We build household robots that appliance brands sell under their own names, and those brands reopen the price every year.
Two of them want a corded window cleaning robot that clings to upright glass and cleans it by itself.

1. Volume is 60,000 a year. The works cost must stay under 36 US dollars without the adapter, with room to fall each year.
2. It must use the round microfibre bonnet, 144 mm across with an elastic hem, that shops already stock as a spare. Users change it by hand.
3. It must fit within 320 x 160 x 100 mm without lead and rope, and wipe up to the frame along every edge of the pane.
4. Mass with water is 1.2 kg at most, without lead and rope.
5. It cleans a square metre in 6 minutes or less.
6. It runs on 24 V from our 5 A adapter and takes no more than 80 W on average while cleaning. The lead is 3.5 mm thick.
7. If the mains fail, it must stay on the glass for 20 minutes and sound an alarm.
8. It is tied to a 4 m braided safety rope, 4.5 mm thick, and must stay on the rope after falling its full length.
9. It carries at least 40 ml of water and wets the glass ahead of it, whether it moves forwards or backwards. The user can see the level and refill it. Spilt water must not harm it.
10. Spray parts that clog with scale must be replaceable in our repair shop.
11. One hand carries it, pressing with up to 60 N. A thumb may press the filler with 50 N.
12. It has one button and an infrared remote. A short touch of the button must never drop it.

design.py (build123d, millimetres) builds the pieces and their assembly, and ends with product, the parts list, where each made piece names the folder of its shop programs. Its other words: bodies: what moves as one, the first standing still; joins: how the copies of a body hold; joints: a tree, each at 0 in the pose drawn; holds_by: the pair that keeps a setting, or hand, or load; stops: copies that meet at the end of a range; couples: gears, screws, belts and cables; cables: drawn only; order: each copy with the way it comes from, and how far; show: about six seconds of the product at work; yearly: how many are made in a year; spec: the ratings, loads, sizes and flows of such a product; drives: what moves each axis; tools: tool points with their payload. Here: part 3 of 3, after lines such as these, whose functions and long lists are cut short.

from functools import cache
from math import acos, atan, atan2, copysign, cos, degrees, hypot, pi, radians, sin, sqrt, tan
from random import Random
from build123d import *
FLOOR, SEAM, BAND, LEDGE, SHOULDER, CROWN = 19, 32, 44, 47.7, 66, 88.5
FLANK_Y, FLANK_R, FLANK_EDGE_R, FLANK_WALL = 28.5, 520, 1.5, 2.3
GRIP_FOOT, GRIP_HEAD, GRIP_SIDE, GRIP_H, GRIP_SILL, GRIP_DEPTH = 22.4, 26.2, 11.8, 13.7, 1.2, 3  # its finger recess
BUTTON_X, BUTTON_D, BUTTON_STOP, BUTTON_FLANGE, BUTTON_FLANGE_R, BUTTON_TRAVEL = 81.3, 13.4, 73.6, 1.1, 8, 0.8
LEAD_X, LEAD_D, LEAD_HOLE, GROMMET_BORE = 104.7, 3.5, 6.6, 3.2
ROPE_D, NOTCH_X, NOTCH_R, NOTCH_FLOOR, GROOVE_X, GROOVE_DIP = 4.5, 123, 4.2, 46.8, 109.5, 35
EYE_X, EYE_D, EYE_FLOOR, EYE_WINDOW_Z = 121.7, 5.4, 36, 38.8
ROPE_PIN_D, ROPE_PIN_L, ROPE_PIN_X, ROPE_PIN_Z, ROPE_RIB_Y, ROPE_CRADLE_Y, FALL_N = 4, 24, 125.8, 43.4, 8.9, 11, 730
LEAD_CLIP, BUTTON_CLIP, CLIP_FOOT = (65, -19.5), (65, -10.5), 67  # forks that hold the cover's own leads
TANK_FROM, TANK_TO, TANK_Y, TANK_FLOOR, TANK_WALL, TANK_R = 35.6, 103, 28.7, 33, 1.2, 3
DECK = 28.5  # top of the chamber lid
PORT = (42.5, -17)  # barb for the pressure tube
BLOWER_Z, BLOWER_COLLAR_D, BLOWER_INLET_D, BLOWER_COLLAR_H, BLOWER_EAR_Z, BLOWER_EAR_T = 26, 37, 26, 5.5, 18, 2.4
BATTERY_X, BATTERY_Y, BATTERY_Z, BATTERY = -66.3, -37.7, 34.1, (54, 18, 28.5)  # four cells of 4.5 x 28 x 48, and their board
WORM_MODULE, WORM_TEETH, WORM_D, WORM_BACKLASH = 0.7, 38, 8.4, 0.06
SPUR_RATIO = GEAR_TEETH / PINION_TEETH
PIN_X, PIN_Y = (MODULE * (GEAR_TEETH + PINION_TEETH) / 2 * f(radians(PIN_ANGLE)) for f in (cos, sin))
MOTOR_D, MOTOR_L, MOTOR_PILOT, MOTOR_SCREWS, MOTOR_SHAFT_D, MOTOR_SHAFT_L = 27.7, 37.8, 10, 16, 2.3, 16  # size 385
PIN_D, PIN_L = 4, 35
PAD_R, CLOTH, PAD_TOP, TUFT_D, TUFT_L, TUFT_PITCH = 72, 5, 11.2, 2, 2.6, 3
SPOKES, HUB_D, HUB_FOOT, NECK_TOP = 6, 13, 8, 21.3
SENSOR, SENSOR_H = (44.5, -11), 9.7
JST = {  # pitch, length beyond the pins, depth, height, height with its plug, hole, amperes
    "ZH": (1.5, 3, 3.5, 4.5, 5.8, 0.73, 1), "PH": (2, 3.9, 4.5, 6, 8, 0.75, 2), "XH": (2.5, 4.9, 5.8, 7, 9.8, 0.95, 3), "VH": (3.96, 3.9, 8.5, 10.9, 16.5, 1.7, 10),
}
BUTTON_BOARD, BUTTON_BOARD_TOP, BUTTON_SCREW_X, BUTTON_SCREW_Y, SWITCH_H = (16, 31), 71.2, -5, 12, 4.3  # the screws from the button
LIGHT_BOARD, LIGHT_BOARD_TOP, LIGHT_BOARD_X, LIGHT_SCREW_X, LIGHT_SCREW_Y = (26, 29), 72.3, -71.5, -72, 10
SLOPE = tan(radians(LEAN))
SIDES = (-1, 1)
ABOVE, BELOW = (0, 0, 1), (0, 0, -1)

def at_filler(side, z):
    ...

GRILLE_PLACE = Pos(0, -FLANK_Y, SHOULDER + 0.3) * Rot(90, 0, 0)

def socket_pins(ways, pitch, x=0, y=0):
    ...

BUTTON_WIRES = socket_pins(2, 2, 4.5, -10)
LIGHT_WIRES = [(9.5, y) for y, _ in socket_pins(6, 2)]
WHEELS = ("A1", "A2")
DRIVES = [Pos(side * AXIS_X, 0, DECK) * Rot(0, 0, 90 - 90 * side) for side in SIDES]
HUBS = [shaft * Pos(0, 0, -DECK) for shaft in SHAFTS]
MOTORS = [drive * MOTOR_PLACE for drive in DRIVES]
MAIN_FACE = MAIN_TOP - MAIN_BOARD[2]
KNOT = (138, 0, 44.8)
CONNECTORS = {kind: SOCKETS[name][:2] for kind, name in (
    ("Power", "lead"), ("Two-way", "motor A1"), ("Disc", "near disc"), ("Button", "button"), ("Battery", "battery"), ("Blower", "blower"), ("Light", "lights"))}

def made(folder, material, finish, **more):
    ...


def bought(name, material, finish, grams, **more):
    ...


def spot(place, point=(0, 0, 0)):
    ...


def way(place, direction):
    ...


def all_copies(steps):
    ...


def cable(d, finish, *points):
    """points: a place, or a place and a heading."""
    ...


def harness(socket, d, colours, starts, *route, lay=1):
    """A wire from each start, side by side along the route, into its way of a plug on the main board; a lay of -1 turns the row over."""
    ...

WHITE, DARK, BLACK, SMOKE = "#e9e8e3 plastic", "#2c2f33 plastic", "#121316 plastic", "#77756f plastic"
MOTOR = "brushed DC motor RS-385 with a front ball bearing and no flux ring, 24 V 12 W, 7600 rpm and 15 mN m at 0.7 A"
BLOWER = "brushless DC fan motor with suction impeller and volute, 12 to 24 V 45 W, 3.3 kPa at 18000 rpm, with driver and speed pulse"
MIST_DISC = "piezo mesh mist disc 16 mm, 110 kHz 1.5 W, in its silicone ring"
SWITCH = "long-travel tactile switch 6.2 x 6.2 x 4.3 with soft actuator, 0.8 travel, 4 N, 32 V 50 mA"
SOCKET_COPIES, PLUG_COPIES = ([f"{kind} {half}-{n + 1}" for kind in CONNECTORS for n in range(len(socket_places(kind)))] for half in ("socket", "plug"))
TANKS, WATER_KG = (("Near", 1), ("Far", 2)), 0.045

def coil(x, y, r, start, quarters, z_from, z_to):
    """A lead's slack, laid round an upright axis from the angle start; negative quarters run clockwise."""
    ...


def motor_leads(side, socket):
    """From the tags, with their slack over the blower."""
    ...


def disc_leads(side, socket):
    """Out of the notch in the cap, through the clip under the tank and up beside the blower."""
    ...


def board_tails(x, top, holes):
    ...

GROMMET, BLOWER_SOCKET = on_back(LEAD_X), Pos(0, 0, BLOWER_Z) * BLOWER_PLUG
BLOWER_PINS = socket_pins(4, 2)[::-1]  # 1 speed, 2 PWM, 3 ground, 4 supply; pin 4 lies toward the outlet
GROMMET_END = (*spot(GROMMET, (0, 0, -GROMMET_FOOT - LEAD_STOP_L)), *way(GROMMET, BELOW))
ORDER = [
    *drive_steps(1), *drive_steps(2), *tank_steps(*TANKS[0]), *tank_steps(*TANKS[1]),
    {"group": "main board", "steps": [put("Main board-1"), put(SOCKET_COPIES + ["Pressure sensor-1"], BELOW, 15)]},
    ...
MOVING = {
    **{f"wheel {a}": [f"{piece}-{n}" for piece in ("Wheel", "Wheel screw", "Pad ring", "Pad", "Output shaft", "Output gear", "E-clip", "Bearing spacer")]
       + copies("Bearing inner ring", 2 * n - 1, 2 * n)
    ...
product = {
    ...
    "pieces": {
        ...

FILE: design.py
        "Wheel": made("wheel", "PA6-GF30", BLACK),
        "Pad ring": made("pad_ring", "acetal (POM)", BLACK),
        "Grille": made("grille", "ABS", BLACK),
        "Badge": made("badge", "ABS", DARK),
        "Label": made("label", "PET", "#3a3b3d plastic", flexible=True),
        "Lead grommet": made("lead_grommet", "rubber EPDM", "black rubber"),
        "Button": made("button", "ABS", DARK),
        "Near tank": made("near_tank", "ABS", SMOKE),
        "Far tank": made("far_tank", "ABS", SMOKE),
        "Near tank lid": made("near_tank_lid", "ABS", SMOKE),
        "Far tank lid": made("far_tank_lid", "ABS", SMOKE),
        "Tank felt": made("tank_felt", "felt", "white felt"),
        "Fill gasket": made("fill_gasket", "foam", "black foam"),
        "Disc cap": made("disc_cap", "ABS", BLACK),
        "Nozzle": made("nozzle", "TPE", BLACK),
        "Fill plug": made("fill_plug", "rubber EPDM", "black rubber"),
        "Main board": made("main_board", "FR4", "green"),
        "Button board": made("button_board", "FR4", "green"),
        "Light board": made("light_board", "FR4", "green"),
        "Pad": bought("microfibre bonnet pad 144 mm with elastic hem, spare for two-disc window robots", "fabric", "#6f6d6e fabric", 14),
        "Rope knot": bought("braided polyester safety rope 4.5 mm x 4 m with carabiner, its knot", "fabric", "#a9aca6 fabric", 1),
        "Motor": bought(MOTOR, "steel", "zinc steel", 50, threads=[{"male": False, "d": 2.5, "pitch": 0.45, "from": [0, side * MOTOR_SCREWS / 2, 0],
            "to": [0, side * MOTOR_SCREWS / 2, -3.5]} for side in SIDES]),
        "Motor rotor": bought(MOTOR, "steel", "steel", 22),
        "Blower": bought(BLOWER, "PC-ABS", BLACK, 78),
        "Impeller": bought(BLOWER, "PC", "white plastic", 22),
        "Battery": bought("lithium polymer pack 4S 14.8 V 500 mAh with protection, balancer and thermistor", "lithium cell", "#2f62b5 plastic", 55),
        "Wick": bought("cotton wick for mist discs, 8 mm, cut to 7 mm", "felt", "white felt", 0.1),
        "Mist disc": bought(MIST_DISC, "stainless steel 316", "stainless steel", 1),
        "Disc seal": bought(MIST_DISC, "silicone", "white rubber", 0.4),
        "Switch": bought(SWITCH, "PA6", BLACK, 0.2),
        "Switch plunger": bought(SWITCH, "PA6", BLACK, 0.05),
        "Blue light": bought("indicator LED 3 mm, blue, 3 V 5 mA", "epoxy", "clear", 0.1),
        "Status light": bought("indicator LED 3 mm, red and green on two leads, 2 V 5 mA", "epoxy", "clear", 0.1),
        "Lead stop": bought("flanged crimp sleeve for 3.5 mm cable, flange 8 mm", "brass", "brass", 0.3),
        "Pressure sensor": bought("absolute pressure sensor MP3H6115AC6U with port, 15 to 115 kPa, 3.3 V", "PPS", BLACK, 0.5),
        **{f"{name} socket": bought(f"JST {series} header, {ways} ways, {JST[series][6]} A", "PA6", BLACK, 0.3)
           for name, (series, ways) in CONNECTORS.items()},
        **{f"{name} plug": bought(f"JST {series} keyed plug with crimp contacts, {ways} ways", "PA6", BLACK, 0.2)
           for name, (series, ways) in CONNECTORS.items()},
        "Bearing outer ring": {"bought": "BEARING 688"},
        "Bearing inner ring": {"bought": "BEARING 688"},
        "Worm bearing outer ring": bought("flanged ball bearing F683ZZ 3 x 7 x 3", "steel", "steel", 0.35),
        "Worm bearing inner ring": bought("flanged ball bearing F683ZZ 3 x 7 x 3", "steel", "steel", 0.15),
        "Bearing spacer": bought("spacer for the inner rings of ball bearings, 8 x 10 x 2.5", "steel", "steel", 0.5),
        "Gear pin": {"bought": "ISO2338 4x35"},
        "Rope pin": {"bought": "ISO2338 4x24", "material": "stainless steel 304", "finish": "stainless steel"},
        "E-clip": {"bought": "DIN6799 5"},
        "Case seal": {"bought": "ORING 20x1.5"},
        **{f"{name} screw": {"bought": "TAPPING 2.9x9.5"} for name in ("Lid", "Drive", "Cover")},
        **{f"{name} screw": {"bought": "TAPPING 2.2x6.5"} for name in ("Case", "Tank", "Cap", "Board")},
        "Blower screw": {"bought": "TAPPING 3.5x9.5"},
        "Wheel screw": {"bought": "ISO7045 M3x8", "finish": "stainless steel"},
        "Motor screw": {"bought": "ISO7045 M2.5x4"},
    },
    "bodies": {**MOVING, "body": [copy for copy in all_copies(ORDER) if not any(copy in group for group in MOVING.values())]},
    "joins": [
        *[[f"Bearing {ring} ring-{k}", f"{seat}-{(k + 1) // 2}", "press"] for k in range(1, 5)
          for ring, seat in (("outer", "Gear case"), ("inner", "Output shaft"))],
        *[[f"{a}-{n}", f"{b}-{n}", how] for n in (1, 2) for a, b, how in (
            ("Gear pin", "Gear lid", "press"), ("Worm", "Motor rotor", "press"), ("Worm bearing inner ring", "Worm", "press"),
            ("Worm bearing outer ring", "Gear lid", "press"),
            ("E-clip", "Output shaft", "snap"), ("Pad ring", "Wheel", "snap"), ("Pad", "Pad ring", "snap"), ("Nozzle", "Disc cap", "snap"))],
        # Medium thread lock on the screws that turn or shake
        *[[f"Wheel screw-{n}", f"Output shaft-{n}", "glue"] for n in (1, 2)], *[[f"Motor screw-{k}", f"Motor-{(k + 1) // 2}", "glue"] for k in range(1, 5)],
        *[[f"{a}-{n}", f"{b}-1", how] for n in (1, 2) for a, b, how in (
            ("Grille", "Cover", "snap"), ("Wheel seal", "Chassis", "glue"), ("Battery pad", "Battery", "glue"))],
        *[[light, "Light board-1", "solder"] for light in ("Blue light-1", "Status light-1")],
        # The tanks are welded by ultrasound before their discs go in
        *[join for name, n in TANKS for join in (
            [f"{name} tank lid-1", f"{name} tank-1", "weld"], [f"Fill gasket-{n}", f"{name} tank lid-1", "glue"], [f"Fill plug-{n}", f"{name} tank lid-1", "press"])],
        *[[part, "Main board-1", "solder"] for part in SOCKET_COPIES + ["Pressure sensor-1"]],
        *[[plug, socket, "press"] for plug, socket in zip(PLUG_COPIES, SOCKET_COPIES)],
        ["Badge-1", "Cover-1", "glue"], ["Label-1", "Cover-1", "glue"], ["Lead grommet-1", "Cover-1", "snap"],
        ["Chamber gasket-1", "Chamber lid-1", "glue"], ["Blower gasket-1", "Chamber lid-1", "glue"], ["Switch-1", "Button board-1", "solder"],
    ],
    "joints": [
        {"name": "A1", "type": "hinge", "on": "wheel A1", "moves": "body", "at": spot(DRIVES[0]), "axis": BELOW},
        {"name": "A2", "type": "hinge", "on": "body", "moves": "wheel A2", "at": spot(DRIVES[1]), "axis": ABOVE},
        {"name": "blower", "type": "hinge", "on": "body", "moves": "impeller", "at": [0, 0, BLOWER_Z + 25], "axis": ABOVE},
        *[{"name": f"{a} worm wheel", "type": "hinge", "on": "body", "moves": f"worm wheel {a}", "at": spot(drive, (PIN_X, PIN_Y, PIN_L / 2)),
           "axis": ABOVE} for a, drive in zip(WHEELS, DRIVES)],
        *[{"name": f"{a} rotor", "type": "hinge", "on": "body", "moves": f"rotor {a}", "at": spot(place), "axis": way(place, ABOVE)}
          for a, place in zip(WHEELS, MOTORS)],
        {"name": "button", "type": "slide", "on": "body", "moves": "button", "at": [BUTTON_X, 0, BUTTON_STOP], "axis": BELOW, "range": [0, BUTTON_TRAVEL],
         "holds_by": ["Switch plunger-1", "Switch-1"]},
    ],
    "stops": [{"joint": "button", "at": 0, "between": ["Button-1", "Cover-1"]},
              {"joint": "button", "at": BUTTON_TRAVEL, "between": ["Switch plunger-1", "Switch-1"]}],
    "couples": [couple for n, a in enumerate(WHEELS, 1) for couple in (
        {"follows": f"{a} worm wheel", "drive": a, "ratio": -SPUR_RATIO, "between": [f"Worm wheel-{n}", f"Output gear-{n}"]},
        {"follows": f"{a} rotor", "drive": f"{a} worm wheel", "ratio": WORM_TEETH, "between": [f"Worm-{n}", f"Worm wheel-{n}"]})],
    # Wheels: 15 mN m x 152 x 0.45 = 1.0 N m at 50 rpm; at the bridges' limit of 1 A the motor gives 22 mN m, so 1.5 N m. The worms hold without a brake.
    # A pad on wet glass takes 0.87 N m and its seal 0.07; where the glass grips harder, the controller eases the vacuum to stay at the rated current.
    "drives": [
        *[{"joint": a, "by": [f"Motor-{n}", f"Motor rotor-{n}"], "rated": 1.0, "peak": 1.5, "speed": 300} for n, a in enumerate(WHEELS, 1)],
        {"joint": "blower", "by": ["Blower-1", "Impeller-1"], "rated": 0.015, "peak": 0.02, "speed": 108000},
    ],
    "tools": [{"on": f"Pad-{n}", "at": spot(hub), "payload_kg": 0} for n, hub in enumerate(HUBS, 1)]
    + [{"on": f"{name} tank-1", "at": spot(at_filler(side, TANK_FLOOR + 15)), "payload_kg": WATER_KG / 2} for (name, _), side in zip(TANKS, SIDES)],

    # Rails: 24 V 5 A from the adapter, by the lead, a 10 A plug and a 5 A fuse. Walking takes 3.2 A, and all loads at their limits 4.9 A
    # (blower 2.5, wheels 2 x 1, mist 0.13, charger 0.25, logic 0.03). Blower and logic (3.3 V 0.2 A, by a TPS54202) lie behind a 3 A fuse and a diode.
    # Battery, 14.8 V 500 mAh: an LT3652HV charges it at 0.3 A to 16.75 V in about 2 hours, by its thermistor, and ends the charge; switched off, it gives 12 uA.
    # By a 3 A fuse and a MOSFET, which the controller holds on while the robot clings, an MT3608 lifts it to 20 V and takes over these two when the adapter fails.
    # The worms then hold the wheels, and the blower keeps 1.6 kPa, 30 N on the two pads, on 15 W: with all losses, 20 minutes take 5.6 of the pack's 7.4 Wh.
    # Wheel motors: a DRV8870 each, limited to 1 A, two wires to the sockets "motor A1" and "motor A2". Their current tells a frame.
    # Blower: its own driver, 1.9 A and 2.5 A at most, by a 3 A plug, four wires (supply, ground, PWM, speed) to "blower".
    # Mist discs: a third DRV8870, limited to 0.33 A, two wires each. Their current tells a dry wick, and the spray stops.
    # Gyro, sounder and vacuum sensor are on the main board. The sensor has a tube to the chamber; it is absolute, and reads the room before the blower starts,
    # so the exhaust in the cover doesn't count. Lights and infrared receiver: six wires.
    # Button: two wires. A short press stops wheels and spray; only a long one stops the blower. No wire crosses a joint.
    # The cover's own leads lie in clips. Leads and tube from the chassis lie in loops, long enough for the cover to stand 60 degrees open.
    "cables": [
        cable(LEAD_D, "black rubber", (170, 0, 64, -1, 0, 0.65), (152, 0, 74, -1, 0, 0.42), (134.7, 0, 80, -1, 0, 0.22), (118, 0, 81.2, -1, 0, -0.1),
              (*spot(GROMMET, (0, 0, 0.7)), *way(GROMMET, BELOW)), GROMMET_END),
        *harness("lead", 1.4, "red black", [(GROMMET_END[0], 0.75 * pole, *GROMMET_END[2:]) for pole in SIDES],
                 (97.5, 0, 62.9, -1, -0.3, 0), (80, -17.5, 64, -1, -0.5, 0.2), (*LEAD_CLIP, CLIP_FOOT + 1.5, -1, 0, 0), (49, -19.5, 61, -1, 0, -0.8), (33, -16, 54.5, -1, 0.3, 0)),
        *motor_leads(-1, "motor A1"), *motor_leads(1, "motor A2"), *disc_leads(-1, "near disc"), *disc_leads(1, "far disc"),
        *harness("blower", 1.2, "yellow blue black red", [(*spot(BLOWER_SOCKET, (*pin, 0)), *way(BLOWER_SOCKET, (0, 1, 0))) for pin in BLOWER_PINS],
                 (2, 36.5, 56.5, 1, 0.3, -0.4), *coil(15.5, 28, 9.5, 90, -6, 55, 61), lay=-1),
        *harness("battery", 1.3, "red black white", [(BATTERY_X + BATTERY[0] / 2, y, 56, 1, 0, 0) for y, _ in socket_pins(3, 2, -34)],
                 (-24, -35, 55, 1, -0.1, 0), *coil(-4, -28.5, 7.5, 270, 2, 55.5, 58.5), (-17, -18.5, 60, -1, 0.3, 0.2)),
        *harness("button", 0.9, "grey black", board_tails(BUTTON_X, BUTTON_BOARD_TOP, BUTTON_WIRES), (80, -8.5, 65.5, -1, -0.3, 0),
                 (*BUTTON_CLIP, CLIP_FOOT + 1.2, -1, 0, 0), (46, -21, 67, -1, -0.3, -0.1), (16.5, -21, 63, -1, 0.3, -0.1)),
        *harness("lights", 0.9, "red black white blue green orange", board_tails(LIGHT_BOARD_X, LIGHT_BOARD_TOP, LIGHT_WIRES),
                 (-54, 7, 66, 1, 0.4, -0.2), (-40, 8.5, 66.5, 1, 0.4, 0), (-21.5, 14, 63, 1, 0.1, -0.1)),
        cable(4, "clear", (*SENSOR, MAIN_FACE - SENSOR_H, *BELOW), (56.5, -10, 55, 1, 0.1, 0), (69, -8.8, 58, 1, 0, 0), (80, -16.3, 50.5, 0, -1, -1),
              (69, -23.8, 43, -1, 0, 0), (53.5, -21, 45.5, -1, 0.35, 0), (*PORT, DECK + 6, *BELOW)),
        cable(ROPE_D, "#a9aca6 fabric", (*KNOT, -1, 0, 0.7), (128, 0, 49.5, -1, 0, 0), (EYE_X - 0.2, 0, ROPE_PIN_Z, *BELOW), (ROPE_PIN_X, 0, EYE_WINDOW_Z, 1, 0, 0),
              (133, 0, EYE_WINDOW_Z, 1, 0, 0), (*KNOT, 1, 0, 0.8)),
        cable(ROPE_D + 0.7, "#a9aca6 fabric", (*KNOT, 1, 0, 0.1), (158, 0, 41.2, 1, 0, -0.35), (174, 0, 33, 1, 0, -0.7)),
    ],
    "order": ORDER,
    "show": [
        {"move": {"button": BUTTON_TRAVEL}, "seconds": 0.3},
        {"move": {"button": 0, "blower": 720}, "light": True, "seconds": 0.7},
        {"move": {"A1": 40, "A2": 360, "blower": 1800}, "seconds": 1.3, "steady": True},
        {"move": {"A1": -40, "A2": -360, "blower": 3960}, "seconds": 2.6, "steady": True},
        {"move": {"A1": 0, "A2": 0, "blower": 5040}, "seconds": 1.3, "steady": True},
    ],
    "spec": {
        "size": [290, 142, 86], "grams": 1000,
        "volts": 24, "watts": 80,
        "flows": [{"of": "air", "bar": 0.033, "in": spot(hub * Rot(0, 0, 180 / SPOKES), (35, 0, CLOTH + 3)), "out": [0, -FLANK_Y + 7, SHOULDER + 6],
                   "bore": 4} for hub in HUBS],
        "loads": [*[{"joint": a, "newton_metres": 1.5} for a in WHEELS],
                  {"on": "Rope pin-1", "newtons": FALL_N, "way": [1, 0, 0], "at": [ROPE_PIN_X, 0, ROPE_PIN_Z]},
                  {"on": "Grille-1", "newtons": 60, "way": [0, 1, 0], "at": spot(GRILLE_PLACE, (0, GRIP_H / 2, -GRIP_DEPTH - GRIP_H / 2 * SLOPE))},
                  {"on": "Near tank lid-1", "newtons": 50, "way": list(BELOW), "at": spot(at_filler(-1, SHOULDER))}],
    },
}
